Subject: Hand for a child, left side

Hello,

We run a limb-fitting service for children and build our own devices. We need a wrist-powered prosthetic hand, left, child's size, for children who have a palm and a working wrist but no fingers. We expect about 30 a year, each made to order. They outgrow it quickly, so material and bought parts should stay under 40 euros a hand, with no money for tooling.

The child we fit first has a residual palm 50 mm wide and 45 mm long. The wrist is 42 mm wide, and the forearm behind it is 45 mm wide and 38 mm deep. The wrist moves 40 degrees each way from straight and gives 1.4 N m at full effort.

The hand should pick up and hold a filled paper cup of 0.2 kg (75 mm across the rim, about 50 at the foot). Any fingertip must survive 22 N square on its pad, with the finger straight or closed. Keep the whole device under 200 g, and under 250 mm long with the fingers straight.

The child puts it on with the other hand alone. Our therapists want to set how far each finger closes with an ordinary hand tool. It is worn all day at up to 40 °C, gets sweaty and is wiped clean. No small part may come off under the usual 70 N pull test for children's goods.

Our workshop has filament and resin printers, a small lathe and mill, a forming oven, sewing machines and bench tools. Outside we can get laser cutting, powder printing, silicone and plastic moulding, bent sheet and wire, fasteners, rubber goods, cord, webbing and padding.

Regards,
Workshop lead, children's limb service

The designer's answer:

## What the wrist can give

The only power is 1.4 N m over at most 40° each way. If cords cross the wrist 23.4 mm above its axis, that is 1.4 / 0.0234 = 60 N in all with the wrist straight, or 12 N for each of five digits. Where a cup is gripped, with the wrist bent back, the lever is about 21 mm and the cords pull about 67 N. The residual palm pushes on its strap about 30 mm in front of the axis, with 1.4 / 0.030 = 47 N. The cup weighs 2 N. The other cases are 22 N on one pad and a 70 N pull on any small part.

## Turning 35° of wrist into a closed hand

| Choice | Taken | Alternative, and why it loses |
|---|---|---|
| Drive to the digits | One cord per digit to close, one elastic to open | Push rods fix the ratio of a digit's two joints, so it can't fold round a tapered cup |
| Sharing the pull | Five cords, each with its own screw | Balance beams share evenly, but two stages with 13 mm each need 26 mm of run. With the wrist bent back, 16 mm is free in front of the tensioner |
| Thumb | On the side wall, closing toward the index finger | Facing the fingers, it would hang below the palm strap, 30 mm under the axis, and bar the way into the socket |
| Making the shells | Filament printing | A 3,000 euro mould is 100 euros a hand over a year's 30. Powder printing is bought in for each order |

From the tensioner to the palm's crown a cord spans 33.9 mm with the wrist straight and 21.0 mm with it bent back 35°. The 13 mm between them curls the index finger by 115° over two joints, which is where it meets the thumb. With crown and tensioner 8 mm lower, the draw would be about 9 mm, and they would not meet.

I set the pinch at a straight wrist, so that the child holds small things with the arm in line. A cup is gripped earlier, with the wrist still bent back by 20 to 26°. The price is that the hand opens only when the wrist bends back. There the arch lands on the gauntlet at 35°, under the cords.

## Digits that fold round what they meet

Each digit has a 23.5 mm link and a fingertip bent by 40°. The cord runs under both pins and fixes only the sum of the two angles; the object decides their shares. Fingers stand at 18 mm pitch. Tongues of 6.4 mm run in 7 mm slots, and 5 mm pins in 5.4 mm bores.

The longest fingertip sets the load case. With 22 N on its pad, 40.6 mm from the pin, the moment is 894 N mm.

- **Straight:** the fork's heel meets two horns 6.5 mm above the pin. That is 138 N on 10.6 mm², or 13 MPa. At the knuckle a nib meets the flat bar with about 15 MPa.
- **Closed:** the cord has a lever of about 8 mm and would carry 112 N if the wrist were held fast. I size its ways and anchors for 140 N; the braided line breaks at 356 N, or at about half, 178 N, in a knot.

A wrist that isn't held fast yields at about 60 N in one cord, and the finger opens to its stops.

Studded rubber finger cots give the pads their friction. They are latex, so the service must ask about allergy first; an allergic child needs latex-free ones. The thumb's axis slants by 14° to bring it toward the index finger.

## Socket, cuff and straps

The palm shell is 56 mm wide inside, and 53 mm between the strap flaps. The gauntlet is 45.6 mm wide inside at its ears. Behind them, at the height where the forearm is widest, 47 mm remain between the straps. Foam of 3 mm lies under both roofs.

Each strap is two flaps that close by a lap under the limb, where the other hand reaches. They pull the limb up into the foam. The palm flaps are pressed on the shell's rim by clamp bars that end flush with the inner wall, so nothing hard stands in the socket.

## The wrist joint

At a cup the cords pull the palm back with 67 N and the hand pushes it down with 47 N. Each side carries √(67² + 47²) / 2 = 41 N. On a 7 mm pin over 3.9 mm of bore that is 1.5 MPa, and PLA yields at about 50, so a plain printed bearing carries the load. Its wear isn't shown: the bore must be measured after a long run of grips. The gauntlet's ears lie inside the palm's, and the pin heads are sunk 0.3 mm below the face next to the skin.

## Pins that stay in

Bought steel pins would need clips or riveting. A printed snap pin has a solid core that carries the load and a barbed leg that only keeps it in. The barb alone won't pass 70 N, so a spot of gel glue secures every head and cap once the hinges swing freely. A wrist cap has about 50 mm² of seat, which gives 100 N at 2 MPa.

## Setting five cords

A block slides from behind into a dovetail groove on the gauntlet, whose closed front end takes the 67 N. Five square pins slide in the block, each drawn back by a 2.9 × 19 mm screw. From the middle setting a screw takes up 5 mm or lets out 3 mm; those 3 mm move the pinch about 7° further down.

The cords cross the wrist in the open, pass 2.8 mm guide holes in the crown and enter the palm behind each knuckle. Bends there have a radius of 4.5 mm. The elastics run above the pins.

## Materials and processes

| Pieces | Material | Process, and what it asks of the shape |
|---|---|---|
| Gauntlet | PLA | Printed arched, on its rails; layers run along the ears |
| Palm | PLA | Printed open side down; supports on the bed only, so the cord ways stay clear |
| 5 links, 5 fingertips | PLA | Printed lying, links on their undersides and fingertips on their backs |
| 10 snap pins, 2 wrist caps, dovetail cap | PLA | Printed solid; the pins have a flat to lie on, so the legs bend along the layers |
| Tensioner block, 5 tensioner pins | PLA | Block with channels upright; pins solid and lying |
| 2 strap clamps | PLA | Printed solid, round edges up |
| 4 strap flaps | Fabric, double-sided hook-and-loop | Cut from the roll |
| 2 liners | Self-adhesive foam | Cut from sheet |
| 5 sleeves | Natural rubber | Bought finger cots, four of them cut to length |
| 5 tensioner screws, 4 strap screws | Steel | Bought, thread-forming |
| 5 tendons, 5 elastics | Braided line, elastic cord | Cut from spools |

PLA is stiff, cheap and easy to print, and it softens at 55 to 60 °C.

## Assembly and repair

1. Join palm and gauntlet with the wrist pins from inside, then snap on the caps.
2. Stick in the liners; screw on the palm flaps under their clamps.
3. Pin the fingertips to their links, then the thumb. Two fingers go on each knuckle pin, and the pins enter from opposite ends.
4. Try every hinge, then glue heads and caps.
5. Load the tensioner, slide it on and clip in its cap.
6. Thread the elastics, then the tendons, and set the screws.
7. Fit the forearm flaps and pull on the sleeves. Roll back each sleeve's hem, spread gel glue under it all round and roll it down.

A worn cord is replaced without opening a hinge. The thumb's tendon is tied under its sleeve, so a glued sleeve there is cut off first and a new one glued on. A glued pin is drilled out and printed anew.

## Check against the brief

- **30 a year, no tooling:** met: one hand every 12 days, all printed, cut from stock or bought.
- **Fit:** met: 53 mm for the 50 mm palm, 50 mm of length for 45, 45.6 mm for the 42 mm wrist, and 47 mm for the 45 mm forearm, with 39 mm from foam to strap for its 38 mm depth. A wider arm presses on the rails and needs a larger print.
- **Wrist travel and effort:** travel met, with 35° used of 40°, all on the bent-back side. The loads are worked at 1.4 N m. Effort stays open, as the cup takes 74% of it.
- **Cup, 0.2 kg:** missed for a lasting hold; picking it up is to be tested. I estimate a hold of 2.7 N against 2.0 N, with the cup taken askew by its narrow end. Held square to the fingers, its 75 mm rim is too thick. Nothing locks the grip. The 2.7 N takes full effort, and below 2.0 / 2.7 = 74% of it the cup slips, so a tiring child could be scalded by a hot drink. Before release the grip must be made to hold the cup at an effort the child can keep up. The model has no such grip yet. To be worked out are the effort that this child can keep up, measured with the therapists, and then either a catch that holds the wrist where it grips and that the child can free alone, or a palm that grips the cup better.
- **22 N on a pad:** to be tested by a proof pull, straight and closed; the stops bear 13 to 15 MPa by calculation.
- **Under 200 g:** estimated at 160 g, to be weighed.
- **Under 250 mm:** met, 221 mm over the sleeves.
- **One-handed fitting:** to be tested with the child.
- **Setting each finger:** met, with a screwdriver, over 5 + 3 = 8 mm of cord.
- **40 °C, sweat and wiping:** open. Creep of the PLA through a day at 40 °C isn't shown, and a hot car would warp the shells. PETG, which softens near 80 °C, is to be tried against both. Sweat on foam, straps and steel screws is to be tested. Plain steel rusts in it, so the screws must become stainless. Fabric flaps can't be wiped clean, and the forearm's are glued on: they need a fastening that lets them off for washing.
- **70 N pull:** to be tested before release. A rubber sleeve that only stretched on could be pulled off, and a child could choke on it, so each is glued to its fingertip under its 4 mm hem. About 45 mm of girth gives 180 mm², which 70 N shear with 0.4 MPa, against the 2 MPa I count on at the wrist caps. An edge picked loose peels at less, so the sleeves are pulled from there too. Glued pins and caps, the snapped dovetail cap and the screwed pieces are also to be tested.
- **40 euros:** not costed. Printed hinges, cut tape and stock screws serve it. Filament, cots, screws, tape, foam and cord must be priced per hand before release.

design.py (build123d, millimetres) builds the pieces and their assembly, and ends with product, the parts list, where each made piece names the folder of its shop programs. Its other words: bodies: what moves as one, the first standing still; joins: how the copies of a body hold; joints: a tree, each at 0 in the pose drawn; stops: copies that meet at the end of a range; couples: gears, screws, belts and cables; cables: drawn only; order: each copy with the way it comes from, and how far; show: about six seconds of the product at work; stands: false if it is held, hung or bolted down; in_place: wound, tied or threaded where it sits; yearly: how many are made in a year; spec: the ratings, loads, sizes and flows of such a product; drives: what moves each axis; tools: tool points with their payload. Part 1 of 2:

FILE: design.py
"""A child's left hand prosthesis, printed, worked by the wrist through five tendons.

Shells and digits are built with X toward the fingertips, Z out of the back of the hand
and the thumb at -Y. Flexion is a positive turn about Y.
"""
from functools import cache
from math import atan2, copysign, cos, degrees, pi, radians, sin, tan

from build123d import *


# Skeleton
FINGER_PITCH = 18
KNUCKLE_X, KNUCKLE_Z = 67, -1  # from the wrist axis
LINK_LENGTH = 23.5
THUMB_AT, THUMB_ROLL = (29.5, -40.5, -2), 14  # its axis slants, so that it closes toward the index finger
FINGER_CLOSE, THUMB_CLOSE = 85, 70  # degrees from straight to the closing stops
# Bent back by GRIP_STROKE, the wrist stops with the arch on the gauntlet and the hand is 104 mm open. Bending it down draws
# about 13 mm of each tendon: a cup is gripped after 9 to 15 degrees, and thumb and index finger pinch with the wrist straight.
GRIP_STROKE, PINCH = 35, 0.2
# digit: fingertip, flexion at the knuckle, flexion at the middle joint
DIGITS = {"thumb": ("short", 47, 63), "index": ("medium", 72, 43), "middle": ("long", 31, 76),
          "ring": ("medium", 53, 62), "little": ("medium", 65, 48)}

# Hinges of the digits
PLAY = 0.4
TONGUE_R, TONGUE_W, SLOT_W = 6.8, 6.4, 7
SLOT_R = TONGUE_R + PLAY
# A snap pin is solid where it leaves its first seat, and a core of over half its section runs on into the far one.
# The tapered, barbed leg beside the core only keeps it in, by a square shoulder. With all side play and a catch printed
# 0.2 off, the barb still overlaps by 0.3, or bends 0.7 into a gap of 1.0 and strains its leg 1.2%. Once the hinges swing
# freely, a spot of gel glue secures each head in its recess and each wrist cap on its pin, where it also fills the slit.
DIGIT_LEG = (0.8, 8.6, 0.8)  # thick at the barb, long, axis to its top
DIGIT_PIN = (5, 1.9, 0.4, 2.1, DIGIT_LEG)  # across, axis to the flat, axis to the slit, length of its keyed seat
PIN_SEAT_PLAY, PIN_BORE_D = 0.3, DIGIT_PIN[0] + PLAY
HEAD, THUMB_HEAD, HEAD_T, KNUCKLE_HEAD_T, RECESS_PLAY, RECESS_DEPTH = (6.4, 4.4), (5, 6.4), 2, 2.8, 0.6, 1.8
SLIT_W, SLIT_FLARE, LEG_TAPER, LEG_PLAY, BARB_ROOM = 0.6, 0.6, 0.4, 0.05, 1.4
BARB, BARB_LENGTH, BARB_LAND, END_PLAY = 0.65, 1.2, 0.3, 0.3  # the barb overlaps its catch by BARB
LEAD_IN, EDGE_BREAK, SOFT_EDGE_R = 0.3, 0.5, 1

# Cords
# A tendon's way and anchors bear 140 N, which is 22 N on the pad of a closed finger. On a straighter finger the wrist
# gives way first, and the stops take the load. An elastic is knotted so that its two strands pull 2 N in the straight
# digit, with a free length of about 0.6 of the fitted one: 8 N mm at each joint, against 6 of weight and friction.
TENDON_D, ELASTIC_D = 0.9, 1
CORD_Z = 4.7  # elastics pass this far above the pins, tendons below
TENDON_WAY_D, ELASTIC_WAY_D, PASSAGE = 2, 3, (2.4, 2, 0.4)
TENDON_FLOOR, FLOOR_EDGE_R, TIP_FLOOR_X = 1.6, 3, 6.5  # the wall that a taut tendon bears on in a bent digit
FLOOR_CORNER_R, FLOOR_RUN_OUT = 0.9, 0.4
GROOVE_W, GROOVE_R, GROOVE_TOP, GROOVE_END = 3, 3.6, 4.2, 6.5
WAY_BEND_R, TENDON_FOOT_X = 4.5, -9.2  # from a knuckle
WEB_END_T, WEB_END_R = 0.4, 1.3
# Where each tendon leaves the dome, to run straight down to its foot
TENDON_CRESTS = {"thumb": (-14, -2, 15), "index": (-18, 3.5, 10.5), "middle": (-18.5, 1.5, 12), "ring": (-18.5, 0, 12),
                 "little": (-18, -2.5, 10.5)}
ELASTIC_WAY = [(-3, 0, CORD_Z), (-9.5, 0, CORD_Z)]
# Both cords come from here, on their way from the crown
WAY_MOUTHS = {"thumb": (-19, -3.5, 21.5), "index": (-25, 7.5, 15), "middle": (-25, 3, 16), "ring": (-25, 0, 16),
              "little": (-25, -5, 15)}

# Proximal link
LINK_W, LINK_TOP, LINK_SHOULDER, LINK_EDGE_R = 12, 7.2, 8, 1.2
SHOULDER_R = 3
NIB_TOP, NIB_LENGTH, NIB_R = 9.4, 3, (0.5, 4)  # radius: behind and in front
# 22 N on the pad of a straight finger press its heel on the two horns with 13 MPa, and the nib on the bar with 15
HORN_TOP, HORN_W, HORN_LENGTH, HORN_FLAT, HORN_R, HORN_SIDE_R = 8.5, 5.2, 7, 2.4, 0.9, 1.6

# Fingertip: a straight root, a bend, and a straight end with a dome
TIP_W, TIP_TOP = 14, 7.6
TIP_H, TIP_MID = TIP_TOP + TONGUE_R, (TIP_TOP - TONGUE_R) / 2
FORK_R, FORK_HEEL, FORK_END, FORK_ROOF = 6.7, 4.7, 7.5, 4.5
TIP_BEND, TIP_BEND_R = 40, 22
TIP_SIZES = {"short": (10.5, 9), "medium": (15, 11.5), "long": (16, 14.5)}  # root, end
TIP_SECTIONS = [(TIP_W, TIP_H, 1.8), (13.2, TIP_H, 2.4), (12.5, 14, 3.2), (12.4, 13.4, 4.4), (12.2, 12, 5.5)]  # wide, high, corner
NOTCH_W, NOTCH_END, NOTCH_FLOOR = 3.8, 9.8, 3.2
WINDOW_AT, WINDOW_L, WINDOW_W, WINDOW_DEPTH = 10, 6.6, 5.6, 6.2  # at: degrees round the bend
KNOT_POCKET_X, KNOT_POCKET_W, KNOT_BAR_D = 13, 4, 3.2
TIE_BAR_D, TIE_BAR_DEPTH = 2.4, 2.7

# Sleeves
SLEEVE_WALL, SLEEVE_HEM, RIM_D, STUD_ROOT = 0.85, 4, 1.7, 0.08  # hem: the smooth band at the mouth
STUD_D, STUD_TOP_D, STUD_H, STUD_PITCH, STUD_ROWS = 1.3, 0.3, 0.12, 1.5, 32
# fingertip: degrees round its bend to the sleeve's mouth, slant of the mouth, rolled rim
SLEEVES = {"short": (9, 20, False), "medium": (21, 4, False), "long": (20, 0, True)}

# Palm
FLOOR_Z, EAR_R = -8, 8
PALM_HALF, PALM_INSIDE_HALF, FRAME_TOP, FRAME_EDGE_R = 32.5, 28, 7.5, 2
FLARE_FROM, FLARE_TO = 34, 60
BARREL_R, BARREL_HALF, BARREL_EDGE = 7, 37, 0.8
CHAMBER_HALF, CHAMBER_D, CHAMBER_SLANT = 1.9, 7.6, 45
BAR_HALF, BAR_FRONT, BAR_W, BAR_TOP = 36, 0.6, 7, 9.5  # from the knuckle axis
ARCH_HALF, ARCH_HIP_Z, ARCH_HIP_R = 31.9, (11.5, 8), 14  # hip: at the rear and the front
ARCH_FOOT_X, ARCH_REAR_X = 7.5, 1
DOME = [(11, 31, 22.6, 2.1), (19, 31, 22.1, 2.1), (27, 31, 19.7, 2.2), (35, 31.1, 16.4, 2.4),
        (43, 31.7, 12.8, 2.9), (51, 33, 9.3, 3.6), (59, 34, 6.4, 4.4)]  # x, half width, height, fullness
ROOM_FRONT, ROOM_CORNER_R, ROOM_TOP = 50, 7, 18
ROOF_X, ROOF_SLOPE = 15, 23  # the inner roof falls from here toward the knuckles
ROOF = [(10, 0, 30), (PALM_INSIDE_HALF, -7.5, 12)]  # corners (y, z, radius)
CROWN_TOP, CROWN_FRONT_X, CROWN_HALF, CROWN_R = 26.2, 16, (11.5, 17.5), 5  # half: at the rear and the front
GUIDE_Z, GUIDE_PITCH = 23.4, (4.7, 7.3)  # pitch at the rear and the front
GUIDE_D, GUIDE_FLARE, GUIDE_FLARE_L = 2.8, 0.35, 1.5
TIE_HOLE_X, TIE_HOLE_L = 11, 4.6
MOUNT_HALF, MOUNT_ROOT, MOUNT_EDGE = 8.2, 14, 2
MOUNT_GUSSET = [(-4.5, -MOUNT_HALF, MOUNT_HALF, -5, 8.5), (-MOUNT_ROOT, -13, 18, -14, 7)]  # x, rear, front, bottom, top
STRAP_SCREW_X, STRAP_SCREW_Y = (16, 48), 30.4
SCREW_PILOT_D, SCREW_PILOT_DEPTH = 1.7, 9
SIGHT_L, SIGHT_W, SIGHT_Z = 4, 2.4, -2

# Wrist
CAP_D, CAP_T, CAP_EDGE_R, CAP_RECESS_D, CAP_GAP = 14, 5.2, 1.5, 7.6, 0.2
CAP_RECESS = BARB_LENGTH + END_PLAY
WRIST_LEG = (1, 9, 2.1)
WRIST_PIN, WRIST_HEAD, WRIST_HEAD_T = (7, 2.7, 0.8, CAP_T - CAP_RECESS, WRIST_LEG), (10, 6.2), 1.2
WRIST_SEAT_D, WRIST_BORE_D = WRIST_PIN[0] + PIN_SEAT_PLAY, WRIST_PIN[0] + PLAY
# The tendons draw the palm back and the hand pushes it down, so that its bore runs on the pin's front, 0 to 50 degrees up,
# with 38 N. The round core lies there and bears 1.4 MPa; the leg lies behind and below.
WRIST_PIN_CLOCK = 200  # from forward over the top to the leg

# Gauntlet
CUFF_LENGTH, CUFF_HALF, CUFF_TOP = 84, 27.6, 20
CUFF_ROOF_T, CUFF_WALL, EAR_T = 4.8, 3, 4.8  # the room is 45.6 wide at the wrist and 49.2 behind it
RAIL_SPLAY = 8  # the rails' inner faces open to 51.2 at their lower edge, where the forearm is widest
CUFF_KNEE_Z, CUFF_LEAN, CUFF_KNEE_R, CUFF_SHOULDER_R, CUFF_INSIDE_R = -0.5, 15, 10, 13, 11
CUFF_NECK_X, CUFF_NECK_R, CUFF_REAR_X, CUFF_CORNER_R = -7, 7, -77, 7
EAR_BLEND, EAR_KNEE_Z, EAR_SHOULDER = (-18, -12), 6.5, (19, 8)  # shoulder: inner half width and radius
RIM_R = 1  # on the edges next to the skin
BROW_Z, BROW_SLOPE = (18.5, 17), 18  # the arch lands between these heights, under the tendons
STRAP_X, STRAP_SLOT_L, STRAP_SLOT_W, STRAP_BAR_W, STRAP_BAR_R, RAIL_TOP = -45, 52, 2.4, 7.4, 1.4, -2.2
PAD_TOP, PAD_FOOT, PAD_HALF, PAD_FRONT_X, PAD_FLARE = 21.2, 18.5, 13, -33, 3
DOVETAIL_W, DOVETAIL_DEPTH, DOVETAIL_LAND, DOVETAIL_ANGLE, DOVETAIL_PLAY = 20, 3.4, 0.8, 35, 0.25
DOVETAIL_MOUTH = 17.2  # between the groove's blunted lips

# Tensioner: the tendons keep the screws' heads on the block, and the threads that these form in the pins keep the setting.
# Each screw takes up 5 mm or lets out 3. With its tendon slack it can slide back with its pin, but not out.
BLOCK_FRONT_X, BLOCK_L, BLOCK_W, BLOCK_H, BLOCK_WALL, BLOCK_EDGE_R = -38, 22, 38, 8.2, 3, 1.5
BLOCK_REAR_X, BLOCK_Z = BLOCK_FRONT_X - BLOCK_L, PAD_TOP + 0.3 + BLOCK_H / 2
SLIDER_PITCH, SLIDER_W, SLIDER_L, SLIDER_OUT, CHANNEL_W = 7.2, 5.6, 22, 8, 6  # length and channel
EYE_D, EYE_BACK = 2.2, 2.8
SLIDER_PILOT_D, SLIDER_PILOT_DEPTH, SCREW_CLEAR_D = 2.3, 17, 3.3
PRONG_L, PRONG_H, PRONG_Y, PRONG_SLIT, PRONG_TAPER = 14.8, 2.4, 7.7, 1.2, 3.5
PRONG_BARB, PRONG_BARB_L = 0.75, 1.8  # the prongs strain 1.15% going in

# Straps (2 in double-sided nylon hook-and-loop), liners (self-adhesive foam) and screws
# Each strap is two flaps, fast to the two sides of its shell, with their loops toward the skin. They close by a lap under
# the limb, and draw it up into the foam. The forearm's lap of 58 mm can be let out by 25, the palm's of 37 mm by 10.
STRAP_W, STRAP_T, STRAP_PLAY, LINER_T = 51, 1.5, 0.1, 3
STRAP_END = 1.5  # the straight at each tail
FOREARM_LAP, PALM_LAP = (-28, 19, 65), (-27.6, 15, 20)  # the inner tail's depth and radius; degrees that each runs into the far bend
PALM_STRAP_X, TAB_EDGE = 4.5, 4.4  # from a screw to the cut end
# A clamp ends flush with the inside of the palm's wall. The socket is 56 wide, and 53 between the flaps, for a hand of 50.
CLAMP_W, CLAMP_T, CLAMP_CORNER_R = 2 * (STRAP_SCREW_Y - PALM_INSIDE_HALF), 3.6, 2
PALM_LINER_LOBES, DART, BRIDGE_W, BRIDGE_R = (10, 31), 2, 5, 5  # each way from the roof's fold
CUFF_LINER_X, CUFF_LINER_WING = (-79, -6), 66  # it runs on under the brow, and holds the skin out of the closing gap
TENSION_SCREW = (2.9, 19, 5.5, 2.4)  # No. 4 x 3/4 in pan head: thread, length, head across, head high
STRAP_SCREW, STRAP_HOLE_D = (2.2, 13, 4.2, 1.8), 2.4  # No. 2 x 1/2 in pan head, outside the strap

SIDES = (-1, 1)
STRAP_SCREWS = [(x, side * STRAP_SCREW_Y) for side in SIDES for x in STRAP_SCREW_X]
LANES = dict(zip(DIGITS, range(-2, 3)))  # each digit's place in the crown and the tensioner
ROOTS = {name: Pos(KNUCKLE_X, (lane - 0.5) * FINGER_PITCH, KNUCKLE_Z) for name, lane in LANES.items()}
ROOTS["thumb"] = Pos(*THUMB_AT) * Rot(0, 0, -90) * Rot(THUMB_ROLL, 0, 0)
KNUCKLE_CLOSE = {name: THUMB_CLOSE if name == "thumb" else FINGER_CLOSE for name in DIGITS}
ROOF_PLACE = Pos(ROOF_X, 0, ROOM_TOP) * Rot(0, ROOF_SLOPE, 0)
FROM_X, UP_TO_X = (Align.MIN, Align.CENTER), (Align.MAX, Align.CENTER)
ON_BASE = (Align.CENTER, Align.CENTER, Align.MIN)


def facing_in(y, x=0, z=0, across=(1, 0, 0)):
    """The plane on a hinge axis at y, looking toward the middle."""
    return Plane((x, y, z), x_dir=across, z_dir=(0, -copysign(1, y), 0))


def both_halves(half):
    """Corners (y, z, radius) from the middle outward, with their mirror images before them."""
    return [(-y, z, r) for y, z, r in reversed(half) if y] + half


def bends(corners):
    """Each rounded corner of a line as (start, centre, end, radius, degrees turned to the left)."""
    found = []
    for before, (y, z, radius), after in zip(corners, corners[1:], corners[2:]):
        corner = Vector(y, z)
        come, go = (corner - Vector(before[:2])).normalized(), (Vector(after[:2]) - corner).normalized()
        turn = atan2(come.cross(go).Z, come.dot(go))
        setback = radius * tan(abs(turn) / 2)
        start = corner - come * setback
        centre = start + Vector(-come.Y, come.X) * copysign(radius, turn)
        found.append((start, centre, corner + go * setback, radius, degrees(turn)))
    return found


def rounded_line(corners):
    """The straights and arcs through corners (y, z, radius)."""
    edges, last = [], Vector(corners[0][:2])
    for start, centre, end, radius, _ in bends(corners):
        crest = centre + ((start + end) / 2 - centre).normalized() * radius
        edges += [Edge.make_line(last, start), Edge.make_three_point_arc(start, crest, end)]
        last = end
    return [*edges, Edge.make_line(last, corners[-1][:2])]


def beside(corners, gap):
    """The corners of the parallel line that lies gap to the left."""
    ways = [(Vector(b[:2]) - Vector(a[:2])).normalized() for a, b in zip(corners, corners[1:])]
    moved = []
    for (y, z, radius), come, go in zip(corners, ways[:1] + ways, ways + ways[-1:]):
        shift = (come + go) * (gap / (1 + come.dot(go)))
        moved.append((y - shift.Y, z + shift.X, radius and radius - gap * copysign(1, come.cross(go).Z)))
    return moved


def band(corners, thickness):
    """The section of a strip of even thickness about its middle line."""
    left, right = (beside(corners, side * thickness / 2) for side in SIDES)
    ends = [Edge.make_line(left[k][:2], right[k][:2]) for k in (0, -1)]
    face = Face(Wire([*rounded_line(left), *rounded_line(right), *ends]))
    return face if face.normal_at().Z > 0 else -face


def pin_way(d, length):
    """A pin's hole along Y, with a lead-in at both mouths."""
    r, half = d / 2, length / 2
    with BuildPart() as way:
        with BuildSketch():
            Polygon((0, -half), (r + LEAD_IN, -half), (r, LEAD_IN - half), (r, half - LEAD_IN),
                    (r + LEAD_IN, half), (0, half), align=None)
        revolve(axis=Axis.Y)
    return way.part


def keyed_hole(grip, pin=DIGIT_PIN):
    """A snap pin's hole along Z. Its last stretch fits the core all round, and leaves a ledge for the barb."""
    d, flat, core, catch_t, (leg_t, _, leg_top) = pin
    play = PIN_SEAT_PLAY / 2
    ledge = core + SLIT_W + leg_t + LEG_PLAY
    with BuildPart() as hole:
        Cylinder(d / 2 + play, grip, align=ON_BASE)
        Cone(d / 2 + play + LEAD_IN, d / 2, play + LEAD_IN, align=ON_BASE)
        with BuildPart(mode=Mode.SUBTRACT) as catch:
            with BuildSketch(Plane.XY.offset(grip - catch_t)):
                Circle(2 * d)
                Polygon((-d, -flat - play), (ledge, -flat - play), (ledge, leg_top + 2 * play), (core + play, leg_top + 2 * play),
                        (core + play, d), (-d, d), align=None, mode=Mode.SUBTRACT)
            extrude(amount=catch_t)
            chamfer(catch.faces().sort_by(Axis.Z)[0].inner_wires()[0].edges(), LEAD_IN)
    return hole.part


def head_recess(depth, head=HEAD, pin=DIGIT_PIN):
    """The room for a snap pin's head, which keeps the pin from turning."""
    with BuildPart() as recess:
        with BuildSketch():
            with Locations((0, head[1] / 2 - pin[1])):
                RectangleRounded(head[0] + RECESS_PLAY, head[1] + RECESS_PLAY, SOFT_EDGE_R)
        extrude(amount=-depth)
    return recess.part


def fork_hole(grip, head=HEAD):
    """All that a snap pin needs in a fork: a recess for its head, its hole, and a recess for its barb."""
    with BuildPart() as hole:
        add(head_recess(RECESS_DEPTH, head))
        add(keyed_hole(grip))
        add(Pos(0, 0, grip + BARB_ROOM) * head_recess(BARB_ROOM))
    return hole.part


# Each pin's frame under its head, in the piece that holds it. A finger's link turns on the round side of its pins.
FINGER_PIN_SEAT = facing_in(TIP_W / 2 - RECESS_DEPTH, across=(0, 0, 1)).location
THUMB_PIN_SEAT = ROOTS["thumb"] * facing_in(MOUNT_HALF - RECESS_DEPTH, across=(0, 0, 1)).location
KNUCKLE_PIN_SEATS = [facing_in(side * BAR_HALF, KNUCKLE_X, KNUCKLE_Z, (0, 0, -side)).location for side in SIDES]
FINGER_GRIP, THUMB_GRIP = (width - RECESS_DEPTH - BARB_ROOM for width in (TIP_W, 2 * MOUNT_HALF))
KNUCKLE_GRIP = BAR_HALF - CHAMBER_HALF
# A wrist pin's head lies just under the face next to the skin, which leaves its shank a seat 3.3 deep
WRIST_RECESS = WRIST_HEAD_T + END_PLAY
WRIST_HEAD_Y, CAP_Y = CUFF_HALF - EAR_T + WRIST_RECESS, PALM_HALF + CAP_GAP
WRIST_PIN_SEATS = [Rot(0, -WRIST_PIN_CLOCK, 0) * facing_in(side * WRIST_HEAD_Y).location * Rot(180, 0, 0) for side in SIDES]


# ---------------------------------------------------------------- palm

def dome_section(x, half, height, fullness):
    turns = [k * pi / 16 for k in range(17)]
    points = [(copysign(half * abs(cos(t)) ** (2 / fullness), cos(t)), height * round(sin(t), 9) ** (2 / fullness))
              for t in turns]
    with BuildSketch(Plane.YZ.offset(x)) as vault:
        with BuildLine():
            Spline(points)
            Line(points[-1], points[0])
        make_face()
    return vault.sketch.face()


def slot_outline(closed, way_out):
    """Corners of the room in which a tongue swings. Closed, the link's underside lies flat on its second edge."""
    angle, far = radians(closed), 2 * SLOT_R
    x, z = -TONGUE_R * sin(angle), -TONGUE_R * cos(angle)
    return [(way_out * a, b) for a, b in ((0, 0), (x, z), (x + far * cos(angle), z - far * sin(angle)), (far, -far))]


def tendon_way(name):
    """Corners of a tendon's way through the palm, from under the knuckle to the open."""
    return [(-GROOVE_R, 0, -CORD_Z), (TENDON_FOOT_X, 0, -CORD_Z), TENDON_CRESTS[name], WAY_MOUTHS[name]]


def elastic_way(name):
    """Corners of an elastic's way, from over the knuckle to the open."""
    return [*ELASTIC_WAY, Vector(WAY_MOUTHS[name]) + (0, 0, 2 * ELASTIC_D)]


def knuckle_room(name):
    """The slot for a link's tongue, and the cord ways from it to the back of the palm."""
    with BuildPart() as room:
        with BuildSketch(Plane.XZ):
            Circle(SLOT_R)
            Polygon(*slot_outline(KNUCKLE_CLOSE[name], 1), (2 * SLOT_R, SLOT_R), (0, SLOT_R), align=None)
        extrude(amount=SLOT_W / 2, both=True)
        # The tendon's way has no floor: in a bent digit the cord leaves its rounded roof and touches no edge
        with Locations((TENDON_FOOT_X, 0, -CORD_Z)):
            Box(SLOT_R, GROOVE_W, SLOT_R, align=(Align.MIN, Align.CENTER, Align.MAX))
        ways = []
        for points, d in ((elastic_way(name), ELASTIC_WAY_D), (tendon_way(name), TENDON_WAY_D)):
            with BuildLine() as path:
                FilletPolyline(points, radius=WAY_BEND_R)
            with BuildSketch(Plane(points[0], z_dir=(1, 0, 0))):
                Circle(d / 2)
            sweep(path=path.wire())
            ways.append(path.wire())
        # Where the two ways run together, the web between them ends blunt
        upper, lower = ways
        thin = (ELASTIC_WAY_D + TENDON_WAY_D) / 2 + WEB_END_T
        near = next(lower @ (k / 100) for k in range(100) if upper.distance_to(lower @ (k / 100)) < thin)
        with Locations((near + upper.closest_points(near)[0]) / 2):
            Sphere(WEB_END_R)
    return room.part


def thumb_mount():
    """The thumb's fork before it is slotted: a short barrel under a flat roof, blended into the wall by two gussets."""
    with BuildPart() as mount:
        with BuildSketch(Plane.XZ):
            Circle(BARREL_R)
            Rectangle(MOUNT_ROOT, 2 * BARREL_R, align=UP_TO_X)
        extrude(amount=MOUNT_HALF, both=True)
        rims = [e for f in mount.faces().filter_by(Axis.Y) for e in f.edges()]
        chamfer([e for e in rims if e.center().Z < 1 and e.center().X > 1 - MOUNT_ROOT], MOUNT_EDGE)
        with BuildSketch(Plane.YZ.offset(-MOUNT_ROOT)) as roof:
            Rectangle(2 * MOUNT_HALF, BAR_TOP, align=(Align.CENTER, Align.MIN))
            chamfer(roof.vertices().group_by(Axis.Y)[-1], SOFT_EDGE_R)
        extrude(amount=MOUNT_ROOT + BAR_FRONT)
        for x, rear, front, low, high in MOUNT_GUSSET:
            with BuildSketch(Plane.YZ.offset(x)):
                Polygon((rear, low), (front, low), (front, high), (rear, BAR_TOP - SOFT_EDGE_R), align=None)
        loft(ruled=True)
    return mount.part


def palm_room():
    """Where the residual hand lies: one arch, level at the wrist and falling toward the knuckles."""
    roof = both_halves([*ROOF, (PALM_INSIDE_HALF, -KNUCKLE_X, 0)])
    with BuildPart() as room:
        with BuildSketch():
            with Locations((ROOM_FRONT, 0)):
                RectangleRounded(ROOM_FRONT + 3 * EAR_R, 2 * PALM_INSIDE_HALF, ROOM_CORNER_R, align=UP_TO_X)
        extrude(amount=CROWN_TOP, both=True)
        for place in (Pos(ROOF_X, 0, ROOM_TOP), ROOF_PLACE):
            with BuildSketch(Plane(place * Plane.YZ.location)):
                with BuildLine():
                    add(rounded_line(roof))
                    Line(roof[-1][:2], roof[0][:2])
                make_face()
            extrude(amount=KNUCKLE_X, both=True, mode=Mode.INTERSECT)
    return room.part


def guide_point(lane, x, rise=0):
    """A point on the axis of a tendon's guide hole in the crown."""
    share = (x - ARCH_REAR_X) / (CROWN_FRONT_X - ARCH_REAR_X)
    return Vector(x, lane * (GUIDE_PITCH[0] + share * (GUIDE_PITCH[1] - GUIDE_PITCH[0])), GUIDE_Z + rise)


def arch():
    """The band over the wrist, whose flat crown guides the cords."""
    with BuildPart() as bow:
        for x, half, hip in zip((0, CROWN_FRONT_X), CROWN_HALF, ARCH_HIP_Z):
            corners = both_halves([(half, CROWN_TOP, CROWN_R), (ARCH_HALF, hip, ARCH_HIP_R), (ARCH_HALF, 1, 0)])
            with BuildSketch(Plane.YZ.offset(x)):
                with BuildLine():
                    add(rounded_line(corners))
                    Line(corners[-1][:2], corners[0][:2])
                make_face()
        loft(ruled=True)
        fillet([e for e in bow.edges().group_by(Axis.X)[-1] if e.center().Z > 1.1], SOFT_EDGE_R)
        # Cut back above the wrist, with a round edge over the skin
        cut_back = Plane((ARCH_FOOT_X, 0, FRAME_TOP), z_dir=(CUFF_TOP - FRAME_TOP, 0, ARCH_FOOT_X - ARCH_REAR_X))
        for plane in (Plane.YZ.offset(ARCH_REAR_X), cut_back, Plane.XY.offset(FRAME_TOP - FRAME_EDGE_R)):
            split(bisect_by=plane)
        room = add(palm_room(), mode=Mode.SUBTRACT).shell()
        fillet([e for e in bow.faces().filter_by(cut_back).edges() if room.distance_to(e @ 0.5) < 0.01], RIM_R)
    return bow.part


def make_palm():
    front = KNUCKLE_X + BAR_FRONT
    with BuildPart() as palm:
        # Frame, flaring toward the knuckles
        with BuildSketch(Plane.XY.offset(FLOOR_Z)):
            with BuildLine():
                Polyline((0, 0), (0, PALM_HALF), (FLARE_FROM, PALM_HALF))
                Spline((FLARE_FROM, PALM_HALF), (FLARE_TO, BAR_HALF), tangents=((1, 0), (1, 0)))
                Polyline((FLARE_TO, BAR_HALF), (KNUCKLE_X, BAR_HALF), (KNUCKLE_X, 0))
                mirror(about=Plane.XZ)
            make_face()
        extrude(amount=FRAME_TOP - FLOOR_Z, dir=(0, 0, 1))
        fillet([e for e in palm.edges().group_by(Axis.Z)[-1] if abs(e.center().Y) > PALM_INSIDE_HALF], FRAME_EDGE_R)
        # Dome and arch
        loft([dome_section(*row) for row in DOME])
        add(arch())
        # Wrist ears
        with BuildSketch(Plane.XZ):
            Circle(EAR_R)
            Rectangle(EAR_R, 2 * EAR_R, align=FROM_X)
        extrude(amount=PALM_HALF, both=True)
        # Knuckle barrel, and the bar that stops the fingers at straight
        with BuildSketch(Plane.XZ):
            with Locations((KNUCKLE_X, KNUCKLE_Z)):
                Circle(BARREL_R)
        extrude(amount=BARREL_HALF, both=True)
        ends = palm.faces().filter_by(Axis.Y).sort_by(Axis.Y)
        chamfer(ends[0].edges() + ends[-1].edges(), BARREL_EDGE)
        with Locations((front, 0, KNUCKLE_Z)):
            Box(BAR_W, 2 * BAR_HALF, BAR_TOP, align=(Align.MAX, Align.CENTER, Align.MIN))
        add(ROOTS["thumb"] * thumb_mount())
        split(bisect_by=Plane.XY.offset(FLOOR_Z))
        add(palm_room(), mode=Mode.SUBTRACT)
        # Room for the gauntlet's ears
        with BuildSketch(Plane.XZ):
            Circle(EAR_R + PLAY)
            Polygon((0, 0), (ARCH_FOOT_X, 0), (ARCH_FOOT_X, FRAME_TOP), (ARCH_REAR_X, CUFF_TOP), align=None)
        extrude(amount=PALM_INSIDE_HALF, both=True, mode=Mode.SUBTRACT)
        # Slots and cord ways
        for name, root in ROOTS.items():
            add(root * knuckle_room(name), mode=Mode.SUBTRACT)
        # Guide holes, flared at the wrist; a slot from above leaves a tie bar for each elastic
        for lane in LANES.values():
            tie = guide_point(lane, TIE_HOLE_X)
            along = guide_point(lane, CROWN_FRONT_X) - tie
            with Locations(Plane(tie, z_dir=along)):
                Cylinder(GUIDE_D / 2, 2 * CROWN_FRONT_X, mode=Mode.SUBTRACT)
            with Locations(Plane(guide_point(lane, ARCH_REAR_X), z_dir=along)):
                Cone(GUIDE_D / 2 + 2 * GUIDE_FLARE, GUIDE_D / 2 - 0.05, 2 * GUIDE_FLARE_L, mode=Mode.SUBTRACT)
            with BuildSketch(Plane(tie, x_dir=along, z_dir=(0, 0, 1))):
                SlotOverall(TIE_HOLE_L, GUIDE_D + PLAY)
            extrude(amount=CROWN_TOP - GUIDE_Z, mode=Mode.SUBTRACT)
        # Pin holes and head recesses
        with Locations([(0, side * (PALM_HALF + PALM_INSIDE_HALF) / 2, 0) for side in SIDES]):
            add(pin_way(WRIST_BORE_D, PALM_HALF - PALM_INSIDE_HALF), mode=Mode.SUBTRACT)
        with Locations(KNUCKLE_PIN_SEATS):
            add([head_recess(BARREL_HALF - BAR_HALF), keyed_hole(KNUCKLE_GRIP)], mode=Mode.SUBTRACT)
        add(THUMB_PIN_SEAT * fork_hole(THUMB_GRIP, THUMB_HEAD), mode=Mode.SUBTRACT)
        # Both knuckle pins latch in a chamber of the middle lug, open below so that tweezers can free them
        with BuildSketch(Plane.XZ):
            with Locations(Pos(KNUCKLE_X, KNUCKLE_Z) * Rot(0, 0, CHAMBER_SLANT) * Pos(-CHAMBER_D, 0)):
                SlotCenterToCenter(2 * CHAMBER_D, CHAMBER_D)
        extrude(amount=CHAMBER_HALF, both=True, mode=Mode.SUBTRACT)
        # Pilot holes of the strap screws; two of the screws show through oblong windows in the thumb's wall
        with Locations([(x, y, FLOOR_Z) for x, y in STRAP_SCREWS]):
            Cylinder(SCREW_PILOT_D / 2, SCREW_PILOT_DEPTH, align=ON_BASE, mode=Mode.SUBTRACT)
        with BuildSketch(Plane.XZ.offset(STRAP_SCREW_Y)):
            with Locations([(x, SIGHT_Z) for x in STRAP_SCREW_X]):
                SlotOverall(SIGHT_L, SIGHT_W)
        extrude(amount=EAR_R, mode=Mode.SUBTRACT)
    return palm.part


# ---------------------------------------------------------------- digits

def tendon_passage(start, end):
    """The passage under a digit's pins, along X. Its hollow floor curves away at both mouths, as far as the tendon ever bends."""
    floor, run = TENDON_FLOOR - TONGUE_R, FLOOR_EDGE_R * sin(radians(FINGER_CLOSE / 2))
    with BuildPart() as passage:
        with BuildSketch(Plane.XZ):
            with Locations(((start + end) / 2, -GROOVE_R)):
                Rectangle(end - start + 2 * FLOOR_RUN_OUT, TONGUE_R - GROOVE_R, align=(Align.CENTER, Align.MAX))
            with Locations(((start + end) / 2, floor - 2 * FLOOR_EDGE_R)):
                RectangleRounded(end - start + 2 * (FLOOR_EDGE_R - run), 4 * FLOOR_EDGE_R, FLOOR_EDGE_R, mode=Mode.SUBTRACT)
        extrude(amount=TENDON_WAY_D / 2, both=True)
        borders = [e for f in passage.faces().filter_by(Axis.Y) for e in f.edges()]
        fillet([e for e in borders if e.bounding_box().max.Z < floor + 0.01], FLOOR_CORNER_R)
    return passage.part


def make_proximal_link():
    horn_end = LINK_LENGTH - FORK_HEEL
    with BuildPart() as link:
        # Body, with round shoulders, and two horns that stop the fingertip at straight
        with BuildSketch(Plane.YZ.offset(LINK_SHOULDER)) as body:
            with Locations((0, (LINK_TOP - TONGUE_R) / 2)):
                Rectangle(LINK_W, LINK_TOP + TONGUE_R)
            chamfer(body.vertices().group_by(Axis.Y)[0], LINK_EDGE_R)
        extrude(amount=horn_end - LINK_SHOULDER - 1)
        fillet(link.edges().group_by(Axis.Z)[-1].sort_by(Axis.X)[0], SHOULDER_R)
        fillet(link.edges().filter_by(Axis.X).group_by(Axis.Z)[-1], LINK_EDGE_R)
        with BuildPart():
            with BuildSketch(Plane.XZ) as ramp:
                Polygon((horn_end - HORN_LENGTH, 0), (horn_end, 0), (horn_end, HORN_TOP), (horn_end - HORN_FLAT, HORN_TOP),
                        (horn_end - HORN_LENGTH, LINK_TOP - LINK_EDGE_R), align=None)
                fillet(ramp.vertices().group_by(Axis.Y)[-1], HORN_R)
            extrude(amount=LINK_W, both=True)
            with BuildSketch(Plane.YZ):
                with GridLocations(LINK_W - HORN_W, 0, 2, 1):
                    RectangleRounded(HORN_W, 2 * HORN_TOP, HORN_SIDE_R)
            extrude(amount=LINK_LENGTH, mode=Mode.INTERSECT)
        # Room for the fingertip's fork
        with BuildSketch(Plane.XZ):
            with Locations((LINK_LENGTH, 0)):
                Circle(SLOT_R)
                Rectangle(2 * SLOT_R, 2 * SLOT_R, align=(Align.CENTER, Align.MAX))
        extrude(amount=LINK_W, both=True, mode=Mode.SUBTRACT)
        # Tongues; the nib meets the knuckle bar at straight
        with BuildSketch(Plane.XZ) as tongues:
            with Locations((LINK_LENGTH / 2, 0)):
                SlotCenterToCenter(LINK_LENGTH, 2 * TONGUE_R)
            Polygon((BAR_FRONT, 0), (LINK_SHOULDER, 0), (LINK_SHOULDER, TONGUE_R),
                    (BAR_FRONT + NIB_LENGTH, NIB_TOP), (BAR_FRONT, NIB_TOP), align=None)
            for k, radius in zip((0, -1), NIB_R):
                fillet(tongues.vertices().group_by(Axis.Y)[-1].sort_by(Axis.X)[k], radius)
        extrude(amount=TONGUE_W / 2, both=True)
        # Cord grooves round both hubs, and a passage above and below the pins
        with BuildSketch(Plane.XZ):
            Polygon((-SLOT_R, -SLOT_R), (GROOVE_END, -SLOT_R), (GROOVE_END, -GROOVE_R), (0, -GROOVE_R), (0, CORD_Z),
                    (-GROOVE_TOP, CORD_Z), (-GROOVE_TOP, SLOT_R), (-SLOT_R, SLOT_R), align=None)
            Circle(GROOVE_R, mode=Mode.SUBTRACT)
            mirror(about=Plane.YZ.offset(LINK_LENGTH / 2))
        extrude(amount=GROOVE_W / 2, both=True, mode=Mode.SUBTRACT)
        # The grooves end round; the front one makes an oval slot with the fingertip's notch
        with Locations((-GROOVE_TOP, 0, CORD_Z), (LINK_LENGTH + GROOVE_TOP, 0, CORD_Z)):
            Cylinder(GROOVE_W / 2, TONGUE_R, align=ON_BASE, mode=Mode.SUBTRACT)
        with BuildSketch(Plane.YZ.offset(LINK_LENGTH / 2)):
            with Locations((0, CORD_Z)):
                RectangleRounded(*PASSAGE)
        extrude(amount=LINK_LENGTH, both=True, mode=Mode.SUBTRACT)
        add(tendon_passage(GROOVE_END, LINK_LENGTH - GROOVE_END), mode=Mode.SUBTRACT)
        with Locations((0, 0, 0), (LINK_LENGTH, 0, 0)):
            add(pin_way(PIN_BORE_D, TONGUE_W), mode=Mode.SUBTRACT)
    return link.part


def tip_marks(size):
    """How far along a fingertip's middle line each of TIP_SECTIONS lies."""
    root, end = TIP_SIZES[size]
    arc = TIP_BEND_R * radians(TIP_BEND)
    return [FORK_END, root, root + arc / 2, root + arc, root + arc + end]


def round_bend(size, angle):
    return TIP_SIZES[size][0] + TIP_BEND_R * radians(angle)


def tip_frame(size, run):
    """The frame on a fingertip's middle line, run from the pin."""
    root = TIP_SIZES[size][0]
    angle = min(max(degrees((run - root) / TIP_BEND_R), 0), TIP_BEND)
    return Pos(root, 0, TIP_MID - TIP_BEND_R) * Rot(0, angle, 0) * Pos(run - round_bend(size, angle), 0, TIP_BEND_R)


def between(marks, rows, at):
    """The row of sizes at a place between two marks."""
    k = min(max(sum(mark <= at for mark in marks), 1), len(marks) - 1)
    share = (at - marks[k - 1]) / (marks[k] - marks[k - 1])
    return [a + share * (b - a) for a, b in zip(rows[k - 1], rows[k])]


def tip_section(size, run, skin):
    wide, high, corner = between(tip_marks(size), TIP_SECTIONS, run)
    return wide + 2 * skin, high + 2 * skin, corner + skin


@cache
def tip_body(size, skin=0):
    """A fingertip beyond its fork, thicker all round by skin."""
    last = tip_marks(size)[-1]
    with BuildPart() as body:
        for run in (FORK_END + (last - FORK_END) * k / 11 for k in range(12)):
            with BuildSketch(Plane(tip_frame(size, run) * Plane.YZ.location)):
                RectangleRounded(*tip_section(size, run, skin))
        loft()
        with BuildSketch(Plane(tip_frame(size, last) * Plane.YZ.location)):
            RectangleRounded(*tip_section(size, last, skin))
            split(bisect_by=Plane.YZ, keep=Keep.BOTTOM)
        revolve(axis=tip_frame(size, last).z_axis, revolution_arc=180)
    return body.part


def tie_bars(size):
    """The frames of a fingertip's bars, Z outward: the elastic's above and the tendon's below."""
    return (tip_frame(size, round_bend(size, WINDOW_AT)) * Pos(0, 0, TIP_H / 2 - TIE_BAR_DEPTH),
            tip_frame(size, KNOT_POCKET_X) * Rot(180, 0, 0) * Pos(0, 0, TIP_H / 2 - TIE_BAR_DEPTH))


def fingertip(size):
    with BuildPart() as tip:
        # Fork, round below and with a square heel above
        with BuildSketch(Plane.YZ.offset(FORK_END)):
            with Locations((0, TIP_MID)):
                RectangleRounded(*TIP_SECTIONS[0])
        extrude(amount=-FORK_END - SLOT_R)
        with BuildSketch(Plane.XZ):
            Circle(FORK_R)
            Polygon((0, -FORK_R), (FORK_END, -SLOT_R), (FORK_END, TIP_H), (-FORK_HEEL, TIP_H), (-FORK_HEEL, 0), align=None)
        extrude(amount=TIP_W, both=True, mode=Mode.INTERSECT)
        add(tip_body(size))
        with BuildSketch(Plane.XZ):
            Circle(SLOT_R)
            Polygon(*slot_outline(FINGER_CLOSE, -1)[::-1], (FORK_ROOF, 0), (FORK_ROOF, TIP_H), (-TIP_H, TIP_H), align=None)
        extrude(amount=SLOT_W / 2, both=True, mode=Mode.SUBTRACT)
        add(FINGER_PIN_SEAT * fork_hole(FINGER_GRIP), mode=Mode.SUBTRACT)
        # The elastic's open notch
        with BuildSketch(Plane.XY.offset(NOTCH_FLOOR)):
            SlotOverall(2 * NOTCH_END, NOTCH_W)
        extrude(amount=TIP_TOP, mode=Mode.SUBTRACT)
        # A passage leads each cord into a window with a tie bar
        with BuildSketch(Plane.YZ):
            with Locations((0, CORD_Z)):
                RectangleRounded(*PASSAGE)
        extrude(amount=tie_bars(size)[0].position.X, mode=Mode.SUBTRACT)
        add(tendon_passage(TIP_FLOOR_X, KNOT_POCKET_X), mode=Mode.SUBTRACT)
        for bar, wide, d in zip(tie_bars(size), (WINDOW_W, KNOT_POCKET_W), (TIE_BAR_D, KNOT_BAR_D)):
            with BuildSketch(Plane(bar).offset(TIE_BAR_DEPTH - WINDOW_DEPTH)):
                RectangleRounded(WINDOW_L, wide, SOFT_EDGE_R)
            extrude(amount=WINDOW_DEPTH + 1, mode=Mode.SUBTRACT)
            with Locations(bar):
                Cylinder(d / 2, wide + 1, rotation=(90, 0, 0))
    return tip.part


def make_short_fingertip():
    return fingertip("short")


def make_medium_fingertip():
    return fingertip("medium")


def make_long_fingertip():
    return fingertip("long")


def round_outline(wide, high, corner, count):
    """Evenly spaced places (y, z, outward angle from +Y) on the +Y half of a rounded rectangle."""
    y, z = wide / 2 - corner, high / 2 - corner
    arc = corner * pi / 2
    for k in range(count // 4):
        run = (k + 0.5) * (y + z + arc) / (count // 4)
        angle = min(max((run - z) / corner, 0), pi / 2)
        for side in SIDES:
            yield y + corner * cos(angle) - max(run - z - arc, 0), side * (min(run, z) + corner * sin(angle)), side * angle


def stud_places(size):
    """Rows of studs along a sleeve, and rings of them over its dome."""
    last = tip_marks(size)[-1]
    for k in range(int((last - FORK_END) / STUD_PITCH)):
        run = last - (k + 0.5) * STUD_PITCH
        for y, z, angle in round_outline(*tip_section(size, run, SLEEVE_WALL), STUD_ROWS):
            for side in SIDES:
                yield tip_frame(size, run) * Pos(0, side * y, z) * Rot(side * (degrees(angle) - 90), 0, 0)
    for y, z, angle in round_outline(*tip_section(size, last, SLEEVE_WALL), STUD_ROWS):
        count = int(pi * y / STUD_PITCH)
        for k in range(count):
            yield tip_frame(size, last) * Rot(0, 0, -180 * (k + 0.5) / count) * Pos(0, y, z) * Rot(degrees(angle) - 90, 0, 0)


def sleeve(size):
    """A studded rubber finger cot as it sits stretched over a fingertip."""
    start, slant, rolled = SLEEVES[size]
    run = round_bend(size, start)
    mouth = Plane(tip_frame(size, run) * Rot(0, slant, 0) * Plane.YZ.location)
    stud = Solid.make_cone(STUD_D / 2, STUD_TOP_D / 2, STUD_H + STUD_ROOT, Plane.XY.offset(-STUD_ROOT))
    with BuildPart() as cot:
        add(tip_body(size, SLEEVE_WALL))
        split(bisect_by=mouth)
        if rolled:
            with BuildPart() as rim:
                with BuildSketch(mouth):
                    RectangleRounded(*tip_section(size, run, RIM_D))
                extrude(amount=RIM_D / 2, both=True)
                fillet([e for f in rim.faces().filter_by(mouth) for e in f.edges()], 0.45 * RIM_D)
        add(tip_body(size), mode=Mode.SUBTRACT)
        add([place * stud for place in stud_places(size) if mouth.to_local_coords(place.position).Z > SLEEVE_HEM], clean=False)
    return cot.part


def make_thumb_sleeve():
    return sleeve("short")


def make_finger_sleeve():
    return sleeve("medium")


def make_middle_finger_sleeve():
    return sleeve("long")


# ---------------------------------------------------------------- snap pins

def snap_pin(grip, size=DIGIT_PIN, head_size=HEAD, head_t=HEAD_T):
    """Along Z from under its oblong head, the leg at +X. It is printed on its flat, so that the leg bends along the layers."""
    d, flat, core, catch_t, (leg_t, leg_l, leg_top) = size
    shoulder, back = grip + END_PLAY, core + SLIT_W + leg_t
    root, end, crest = shoulder - leg_l, shoulder + BARB_LENGTH, back + LEG_PLAY + BARB
    with BuildPart() as pin:
        Cylinder(d / 2, end, align=ON_BASE)
        chamfer(pin.edges().sort_by(Axis.Z)[-1], LEAD_IN)
        split(bisect_by=Plane.ZX.offset(-flat))
        # Slit, which opens toward the tip, and the back of the leg with its barb and lead-in
        with BuildSketch(Plane.XZ):
            with Locations((core + SLIT_W / 2, shoulder)):
                SlotOverall(2 * leg_l, SLIT_W, rotation=90)
            Polygon((core, grip - catch_t), (core + SLIT_W / 2, end), (core - SLIT_FLARE, end), align=None)
            Polygon((d / 2, root - LEAD_IN), (d, root - LEAD_IN), (d, end), (back, end), (crest, shoulder + BARB_LAND),
                    (crest, shoulder), (back, shoulder), (back, grip - catch_t), (back + LEG_TAPER, root), align=None)
        extrude(amount=d, both=True, mode=Mode.SUBTRACT)
        # The leg is lower than the core, which bears on the hole above it
        with Locations((core + SLIT_W / 2, leg_top, root + SLIT_W / 2)):
            Box(d, d, 2 * leg_l, align=Align.MIN, mode=Mode.SUBTRACT)
        with BuildSketch() as head:
            with Locations((0, -flat)):
                Rectangle(*head_size, align=(Align.CENTER, Align.MIN))
            chamfer(head.vertices(), EDGE_BREAK)
        extrude(amount=-head_t)
        chamfer(pin.faces().sort_by(Axis.Z)[0].edges(), LEAD_IN)
    return pin.part


def make_finger_pin():
    return snap_pin(FINGER_GRIP)


def make_thumb_pin():
    return snap_pin(THUMB_GRIP, head_size=THUMB_HEAD)


def make_knuckle_pin():
    return snap_pin(KNUCKLE_GRIP, head_t=KNUCKLE_HEAD_T)


def make_wrist_pin():
    return snap_pin(CAP_Y + CAP_T - CAP_RECESS - WRIST_HEAD_Y, WRIST_PIN, WRIST_HEAD, WRIST_HEAD_T)


def make_wrist_cap():
    grip = CAP_T - CAP_RECESS
    with BuildPart() as cap:
        Cylinder(CAP_D / 2, CAP_T, align=ON_BASE)
        fillet(cap.edges().sort_by(Axis.Z)[-1], CAP_EDGE_R)
        chamfer(cap.edges().sort_by(Axis.Z)[0], LEAD_IN)
        add(keyed_hole(grip, WRIST_PIN), mode=Mode.SUBTRACT)
        with Locations((0, 0, grip)):
            Cylinder(CAP_RECESS_D / 2, CAP_RECESS, align=ON_BASE, mode=Mode.SUBTRACT)
    return cap.part


# ---------------------------------------------------------------- gauntlet and tensioner

CUFF_SHOULDER_Y = CUFF_HALF - (CUFF_TOP - CUFF_KNEE_Z) * tan(radians(CUFF_LEAN))
CUFF_INSIDE_HALF, CUFF_ROOF_Z = CUFF_HALF - CUFF_WALL, CUFF_TOP - CUFF_ROOF_T
INSIDE_KNEE_Z = CUFF_KNEE_Z - CUFF_WALL * tan(radians(CUFF_LEAN / 2))
# Corners of half a section, from the roof down: behind the wrist, and at the ears
CUFF_OUTSIDE, EAR_OUTSIDE = ([(CUFF_SHOULDER_Y, CUFF_TOP, CUFF_SHOULDER_R), (CUFF_HALF, knee, CUFF_KNEE_R), (CUFF_HALF, 2 * FLOOR_Z, 0)]
                             for knee in (CUFF_KNEE_Z, EAR_KNEE_Z))
CUFF_INSIDE = [(CUFF_INSIDE_HALF - (CUFF_ROOF_Z - INSIDE_KNEE_Z) * tan(radians(CUFF_LEAN)), CUFF_ROOF_Z, CUFF_INSIDE_R),
               (CUFF_INSIDE_HALF, INSIDE_KNEE_Z, CUFF_KNEE_R - CUFF_WALL),
               (CUFF_INSIDE_HALF + (INSIDE_KNEE_Z - 2 * FLOOR_Z) * tan(radians(RAIL_SPLAY)), 2 * FLOOR_Z, 0)]
EAR_INSIDE = [(EAR_SHOULDER[0], CUFF_ROOF_Z, EAR_SHOULDER[1]), (CUFF_HALF - EAR_T, EAR_KNEE_Z, CUFF_KNEE_R - EAR_T),
              (CUFF_HALF - EAR_T, 2 * FLOOR_Z, 0)]
STRAP_BAR_FROM, STRAP_BAR_TO = STRAP_SLOT_W / 2, STRAP_SLOT_W / 2 + STRAP_BAR_W


def on_flank(up, out):
    """(y, z) of a point up the gauntlet's leaning flank from its knee, and out from its face."""
    lean = radians(CUFF_LEAN)
    return CUFF_HALF - up * sin(lean) + out * cos(lean), CUFF_KNEE_Z + up * cos(lean) + out * sin(lean)

def cuff_section(x, outside, inside):
    with BuildSketch(Plane.YZ.offset(x)) as wall:
        for corners, mode in ((both_halves(outside), Mode.ADD), (both_halves(inside), Mode.SUBTRACT)):
            with BuildLine():
                add(rounded_line(corners))
                Line(corners[-1][:2], corners[0][:2])
            make_face(mode=mode)
    return wall.sketch.face()


def dovetail(x, wider=0, top=PAD_TOP):
    """The dovetail's section at x, wider on each side than the groove."""
    floor, half = PAD_TOP - DOVETAIL_DEPTH, DOVETAIL_W / 2 + wider
    neck = half - (top - floor - DOVETAIL_LAND) * tan(radians(DOVETAIL_ANGLE))
    with BuildSketch(Plane.YZ.offset(x)) as tail:
        Polygon((-half, floor), (half, floor), (half, floor + DOVETAIL_LAND), (neck, top), (-neck, top),
                (-half, floor + DOVETAIL_LAND), align=None)
    return tail.sketch.face()


def make_gauntlet():
    back = radians(GRIP_STROKE)
    brow = [(ARCH_REAR_X / cos(back) - z * tan(back), z) for z in BROW_Z]  # the face on which the palm's arch lands
    ramp = (PAD_TOP + PLAY - BROW_Z[0]) / tan(radians(BROW_SLOPE))
    with BuildPart() as cuff:
        # The thin flanks blend into flat, thicker ears
        flanks, ears = cuff_section(EAR_BLEND[0], CUFF_OUTSIDE, CUFF_INSIDE), cuff_section(EAR_BLEND[1], EAR_OUTSIDE, EAR_INSIDE)
        loft([flanks, ears], ruled=True)
        extrude(flanks, amount=CUFF_LENGTH, dir=(-1, 0, 0))
        extrude(ears, amount=3 * EAR_R, dir=(1, 0, 0))
        # Pad for the tensioner
        for z, flare in ((PAD_FOOT, PAD_FLARE), (PAD_TOP, 0)):
            with BuildSketch(Plane.XY.offset(z)):
                with Locations((PAD_FRONT_X + flare, 0)):
                    RectangleRounded(CUFF_LENGTH, 2 * (PAD_HALF + flare), PAD_FLARE + flare, align=UP_TO_X)
        loft(ruled=True)
        # Side outline: scooped out above the wrist
        with BuildSketch(Plane.XZ):
            rear = [(0, FLOOR_Z, 0), (-CUFF_LENGTH, FLOOR_Z, CUFF_CORNER_R), (CUFF_REAR_X, PAD_TOP + PLAY, 0)]
            with BuildLine():
                add(rounded_line(rear))
                Polyline(rear[-1][:2], (brow[0][0] - ramp, PAD_TOP + PLAY), *brow)
                add(rounded_line([(*brow[1], 0), (CUFF_NECK_X, EAR_R, CUFF_NECK_R), (0, EAR_R, 0)]))
                ThreePointArc((0, EAR_R), (EAR_R, 0), (0, FLOOR_Z))
            make_face()
        outline = extrude(amount=PALM_HALF, both=True, mode=Mode.INTERSECT).shell()
        # The whole rim next to the skin is rounded
        rim = [f for f in cuff.faces() if all(outline.distance_to(e @ 0.5) < 0.01 for e in f.edges())]
        borders = [e for f in rim for e in f.edges()]
        loops = Wire.combine([e for e in borders if borders.count(e) == 1])
        inner = min(loops, key=lambda loop: loop.bounding_box().size.Y)
        fillet([e for e in borders if inner.distance_to(e @ 0.5) < 0.01], RIM_R)
        # Two strap slots a side leave a round-edged bar between them, and a round-topped rail below
        with BuildSketch(Plane.YZ.offset(STRAP_X)):
            with Locations(Pos(*on_flank(STRAP_BAR_TO + STRAP_SLOT_W, -CUFF_WALL / 2)) * Rot(0, 0, CUFF_LEAN)):
                Rectangle(2 * CUFF_WALL, STRAP_BAR_W + 2 * STRAP_SLOT_W, align=(Align.CENTER, Align.MAX))
            with Locations((CUFF_HALF - CUFF_WALL / 2, RAIL_TOP)):
                Rectangle(2 * CUFF_WALL, 2 * STRAP_BAR_R)
                RectangleRounded(CUFF_WALL, STRAP_BAR_W, STRAP_BAR_R, align=(Align.CENTER, Align.MAX), mode=Mode.SUBTRACT)
            with Locations(Pos(*on_flank(STRAP_BAR_TO, -CUFF_WALL / 2)) * Rot(0, 0, CUFF_LEAN)):
                RectangleRounded(CUFF_WALL, STRAP_BAR_W, STRAP_BAR_R, align=(Align.CENTER, Align.MAX), mode=Mode.SUBTRACT)
            mirror(about=Plane.YZ)
        extrude(amount=STRAP_SLOT_L / 2, both=True, mode=Mode.SUBTRACT)
        # Dovetail groove: its closed end takes the pull of the tendons, its notches the cap's barbs
        for x, wider, length in ((BLOCK_FRONT_X, 0, CUFF_LENGTH), (BLOCK_REAR_X, PRONG_BARB, PRONG_BARB_L + END_PLAY)):
            extrude(dovetail(x, wider), amount=-length, mode=Mode.SUBTRACT)
            with BuildSketch(Plane.YZ.offset(x)):
                with Locations((0, PAD_TOP)):
                    Rectangle(DOVETAIL_MOUTH + 2 * wider, DOVETAIL_DEPTH)
            extrude(amount=-length, mode=Mode.SUBTRACT)
        # Seats of the wrist pins, whose heads are sunk on the inside
        with Locations([(0, side * (CUFF_HALF - EAR_T / 2), 0) for side in SIDES]):
            add(pin_way(WRIST_SEAT_D, EAR_T), mode=Mode.SUBTRACT)
        with Locations(WRIST_PIN_SEATS):
            add(head_recess(EAR_T, WRIST_HEAD, WRIST_PIN), mode=Mode.SUBTRACT)
    return cuff.part


def make_tensioner_block():
    """X from its rear face, about the screws' axes."""
    with BuildPart() as block:
        with BuildSketch(Plane.YZ):
            RectangleRounded(BLOCK_W, BLOCK_H, BLOCK_EDGE_R)
            with GridLocations(SLIDER_PITCH, 0, len(DIGITS), 1):
                Circle(SCREW_CLEAR_D / 2, mode=Mode.SUBTRACT)
        extrude(amount=BLOCK_L)
        extrude(Pos(0, 0, -BLOCK_Z) * dovetail(0, -DOVETAIL_PLAY, BLOCK_Z - BLOCK_H / 2), amount=BLOCK_L)
        with BuildSketch(Plane.YZ.offset(BLOCK_WALL)):
            with GridLocations(SLIDER_PITCH, 0, len(DIGITS), 1):
                Rectangle(CHANNEL_W, CHANNEL_W)
        extrude(amount=BLOCK_L, mode=Mode.SUBTRACT)
    return block.part


def make_tensioner_pin():
    """Square, so that it can't turn with its screw; the tendon is tied through the eye."""
    with BuildPart() as pin:
        with BuildSketch(Plane.YZ):
            Rectangle(SLIDER_W, SLIDER_W)
        extrude(amount=SLIDER_L)
        chamfer(pin.edges(), EDGE_BREAK)
        with BuildSketch(Plane.YZ):
            Circle(SLIDER_PILOT_D / 2)
        extrude(amount=SLIDER_PILOT_DEPTH, mode=Mode.SUBTRACT)
        with Locations(Pos(SLIDER_L - EYE_BACK, 0, 0) * Rot(90, 0, 0)):
            add(pin_way(EYE_D, SLIDER_W), mode=Mode.SUBTRACT)
    return pin.part


def make_dovetail_cap():
    """X from the face that meets the block; it ends flush with the gauntlet. Two slits free the tapered, barbed prongs."""
    length = BLOCK_REAR_X - CUFF_REAR_X
    lower = Pos(0, 0, DOVETAIL_DEPTH - PAD_TOP)
    with BuildPart() as clip:
        extrude(lower * dovetail(-length, -DOVETAIL_PLAY), amount=length - PRONG_BARB_L)
        loft([lower * dovetail(-PRONG_BARB_L, PRONG_BARB - DOVETAIL_PLAY), lower * dovetail(0, -DOVETAIL_PLAY - LEAD_IN)], ruled=True)
        for side in SIDES:
            inner_face = Pos(0, side * PRONG_Y) * Rot(0, 0, side * PRONG_TAPER)
            with BuildSketch():
                with Locations(inner_face * Pos(0, -side * PRONG_SLIT / 2)):
                    SlotOverall(2 * PRONG_L, PRONG_SLIT)
            extrude(amount=DOVETAIL_DEPTH, mode=Mode.SUBTRACT)
            with Locations(inner_face * Pos(0, side * PRONG_SLIT / 2, PRONG_H)):
                Box(2 * PRONG_L - PRONG_SLIT, 2 * PRONG_SLIT, DOVETAIL_DEPTH, align=ON_BASE, mode=Mode.SUBTRACT)
    return clip.part


# ---------------------------------------------------------------- straps and liners

TIGHT_R = 1.5 * STRAP_T + 0.05  # middle line of a strap's tightest bend


def lapped_tail(side, top, lap, splay=0):
    """Corners of a flap that comes down from top (y, z), leaning out by splay, and runs under a limb to its free end.
    The inner comes down at +Y; the outer comes down at -Y and lays its loops on the inner one's hooks."""
    bottom, radius, angle = lap
    turn = radians(angle)
    corners = [(top[0] + (top[1] - bottom + layer) * tan(radians(splay)), bottom - layer, radius + layer)
               for layer in (0, STRAP_T + STRAP_PLAY)]
    (near_y, z, r), (far_y, _, far_r) = corners[::side]
    setback = r * tan(turn / 2)
    y, last = far_y - far_r * tan(radians(45 + splay / 2)) + setback, setback + STRAP_END
    return [(side * near_y, z, r), (-side * y, z, r), (-side * (y + last * cos(turn)), z + last * sin(turn), 0)]


def gauntlet_liner_line():
    """Under the roof and round its shoulders, down to the straps."""
    wing, radius = radians(CUFF_LINER_WING), CUFF_INSIDE_R - LINER_T / 2
    setback = radius * tan(wing / 2)
    y, z = bends([(0, CUFF_ROOF_Z, 0), *CUFF_INSIDE])[0][0].X + setback, CUFF_ROOF_Z - LINER_T / 2
    last = setback + EDGE_BREAK
    return both_halves([(y, z, radius), (y + last * cos(wing), z - last * sin(wing), 0)])


def forearm_strap_line(side):
    """A closed eye round one bar, then down inside bar and rail, which it pads, to its tail under the arm.

    The eye is glued all round the bar, on 900 mm2 against a pull of 26 N, and its end is whipped to the standing part
    """
    off = STRAP_T / 2 + STRAP_PLAY
    low, high = STRAP_BAR_FROM - off, STRAP_BAR_TO + off
    knee = beside(CUFF_INSIDE, -off)[1]
    eye = [(*on_flank(low, -CUFF_WALL), 0),
           *[(*on_flank(up, out), TIGHT_R) for up, out in ((low, off), (high, off), (high, -CUFF_WALL - off))]]
    return [(side * y, z, r) for y, z, r in (*eye, knee)] + lapped_tail(side, knee, FOREARM_LAP, RAIL_SPLAY)


def palm_strap_line(side):
    """From its tab under one wall, round the clamp's edge, to its tail under the residual hand."""
    top, run_y = FLOOR_Z - STRAP_T / 2, STRAP_SCREW_Y - (CLAMP_W + STRAP_T) / 2
    tail = lapped_tail(side, (run_y, top), PALM_LAP)
    return [(side * (STRAP_SCREW_Y + TAB_EDGE), top, 0), (side * run_y, top, TIGHT_R), *tail]


def palm_liner_line():
    start = bends([*ROOF, (PALM_INSIDE_HALF, -ROOM_TOP, 0)])[0][0]
    return beside(both_halves([ROOF[0], (start.X, start.Y, 0)]), -LINER_T / 2)


def palm_liner_spine():
    rear, front = PALM_LINER_LOBES
    slope = radians(ROOF_SLOPE)
    return beside([(-rear, 0, 0), (0, 0, BRIDGE_R + LINER_T / 2), (front * cos(slope), -front * sin(slope), 0)], -LINER_T / 2)


def strip(line, thickness, width):
    with BuildPart() as piece:
        with BuildSketch(Plane.YZ):
            add(band(line, thickness))
        extrude(amount=width)
    return piece.part


def make_forearm_strap():
    return strip(forearm_strap_line(-1), STRAP_T, STRAP_W)


def make_inner_forearm_strap():
    return strip(forearm_strap_line(1), STRAP_T, STRAP_W)
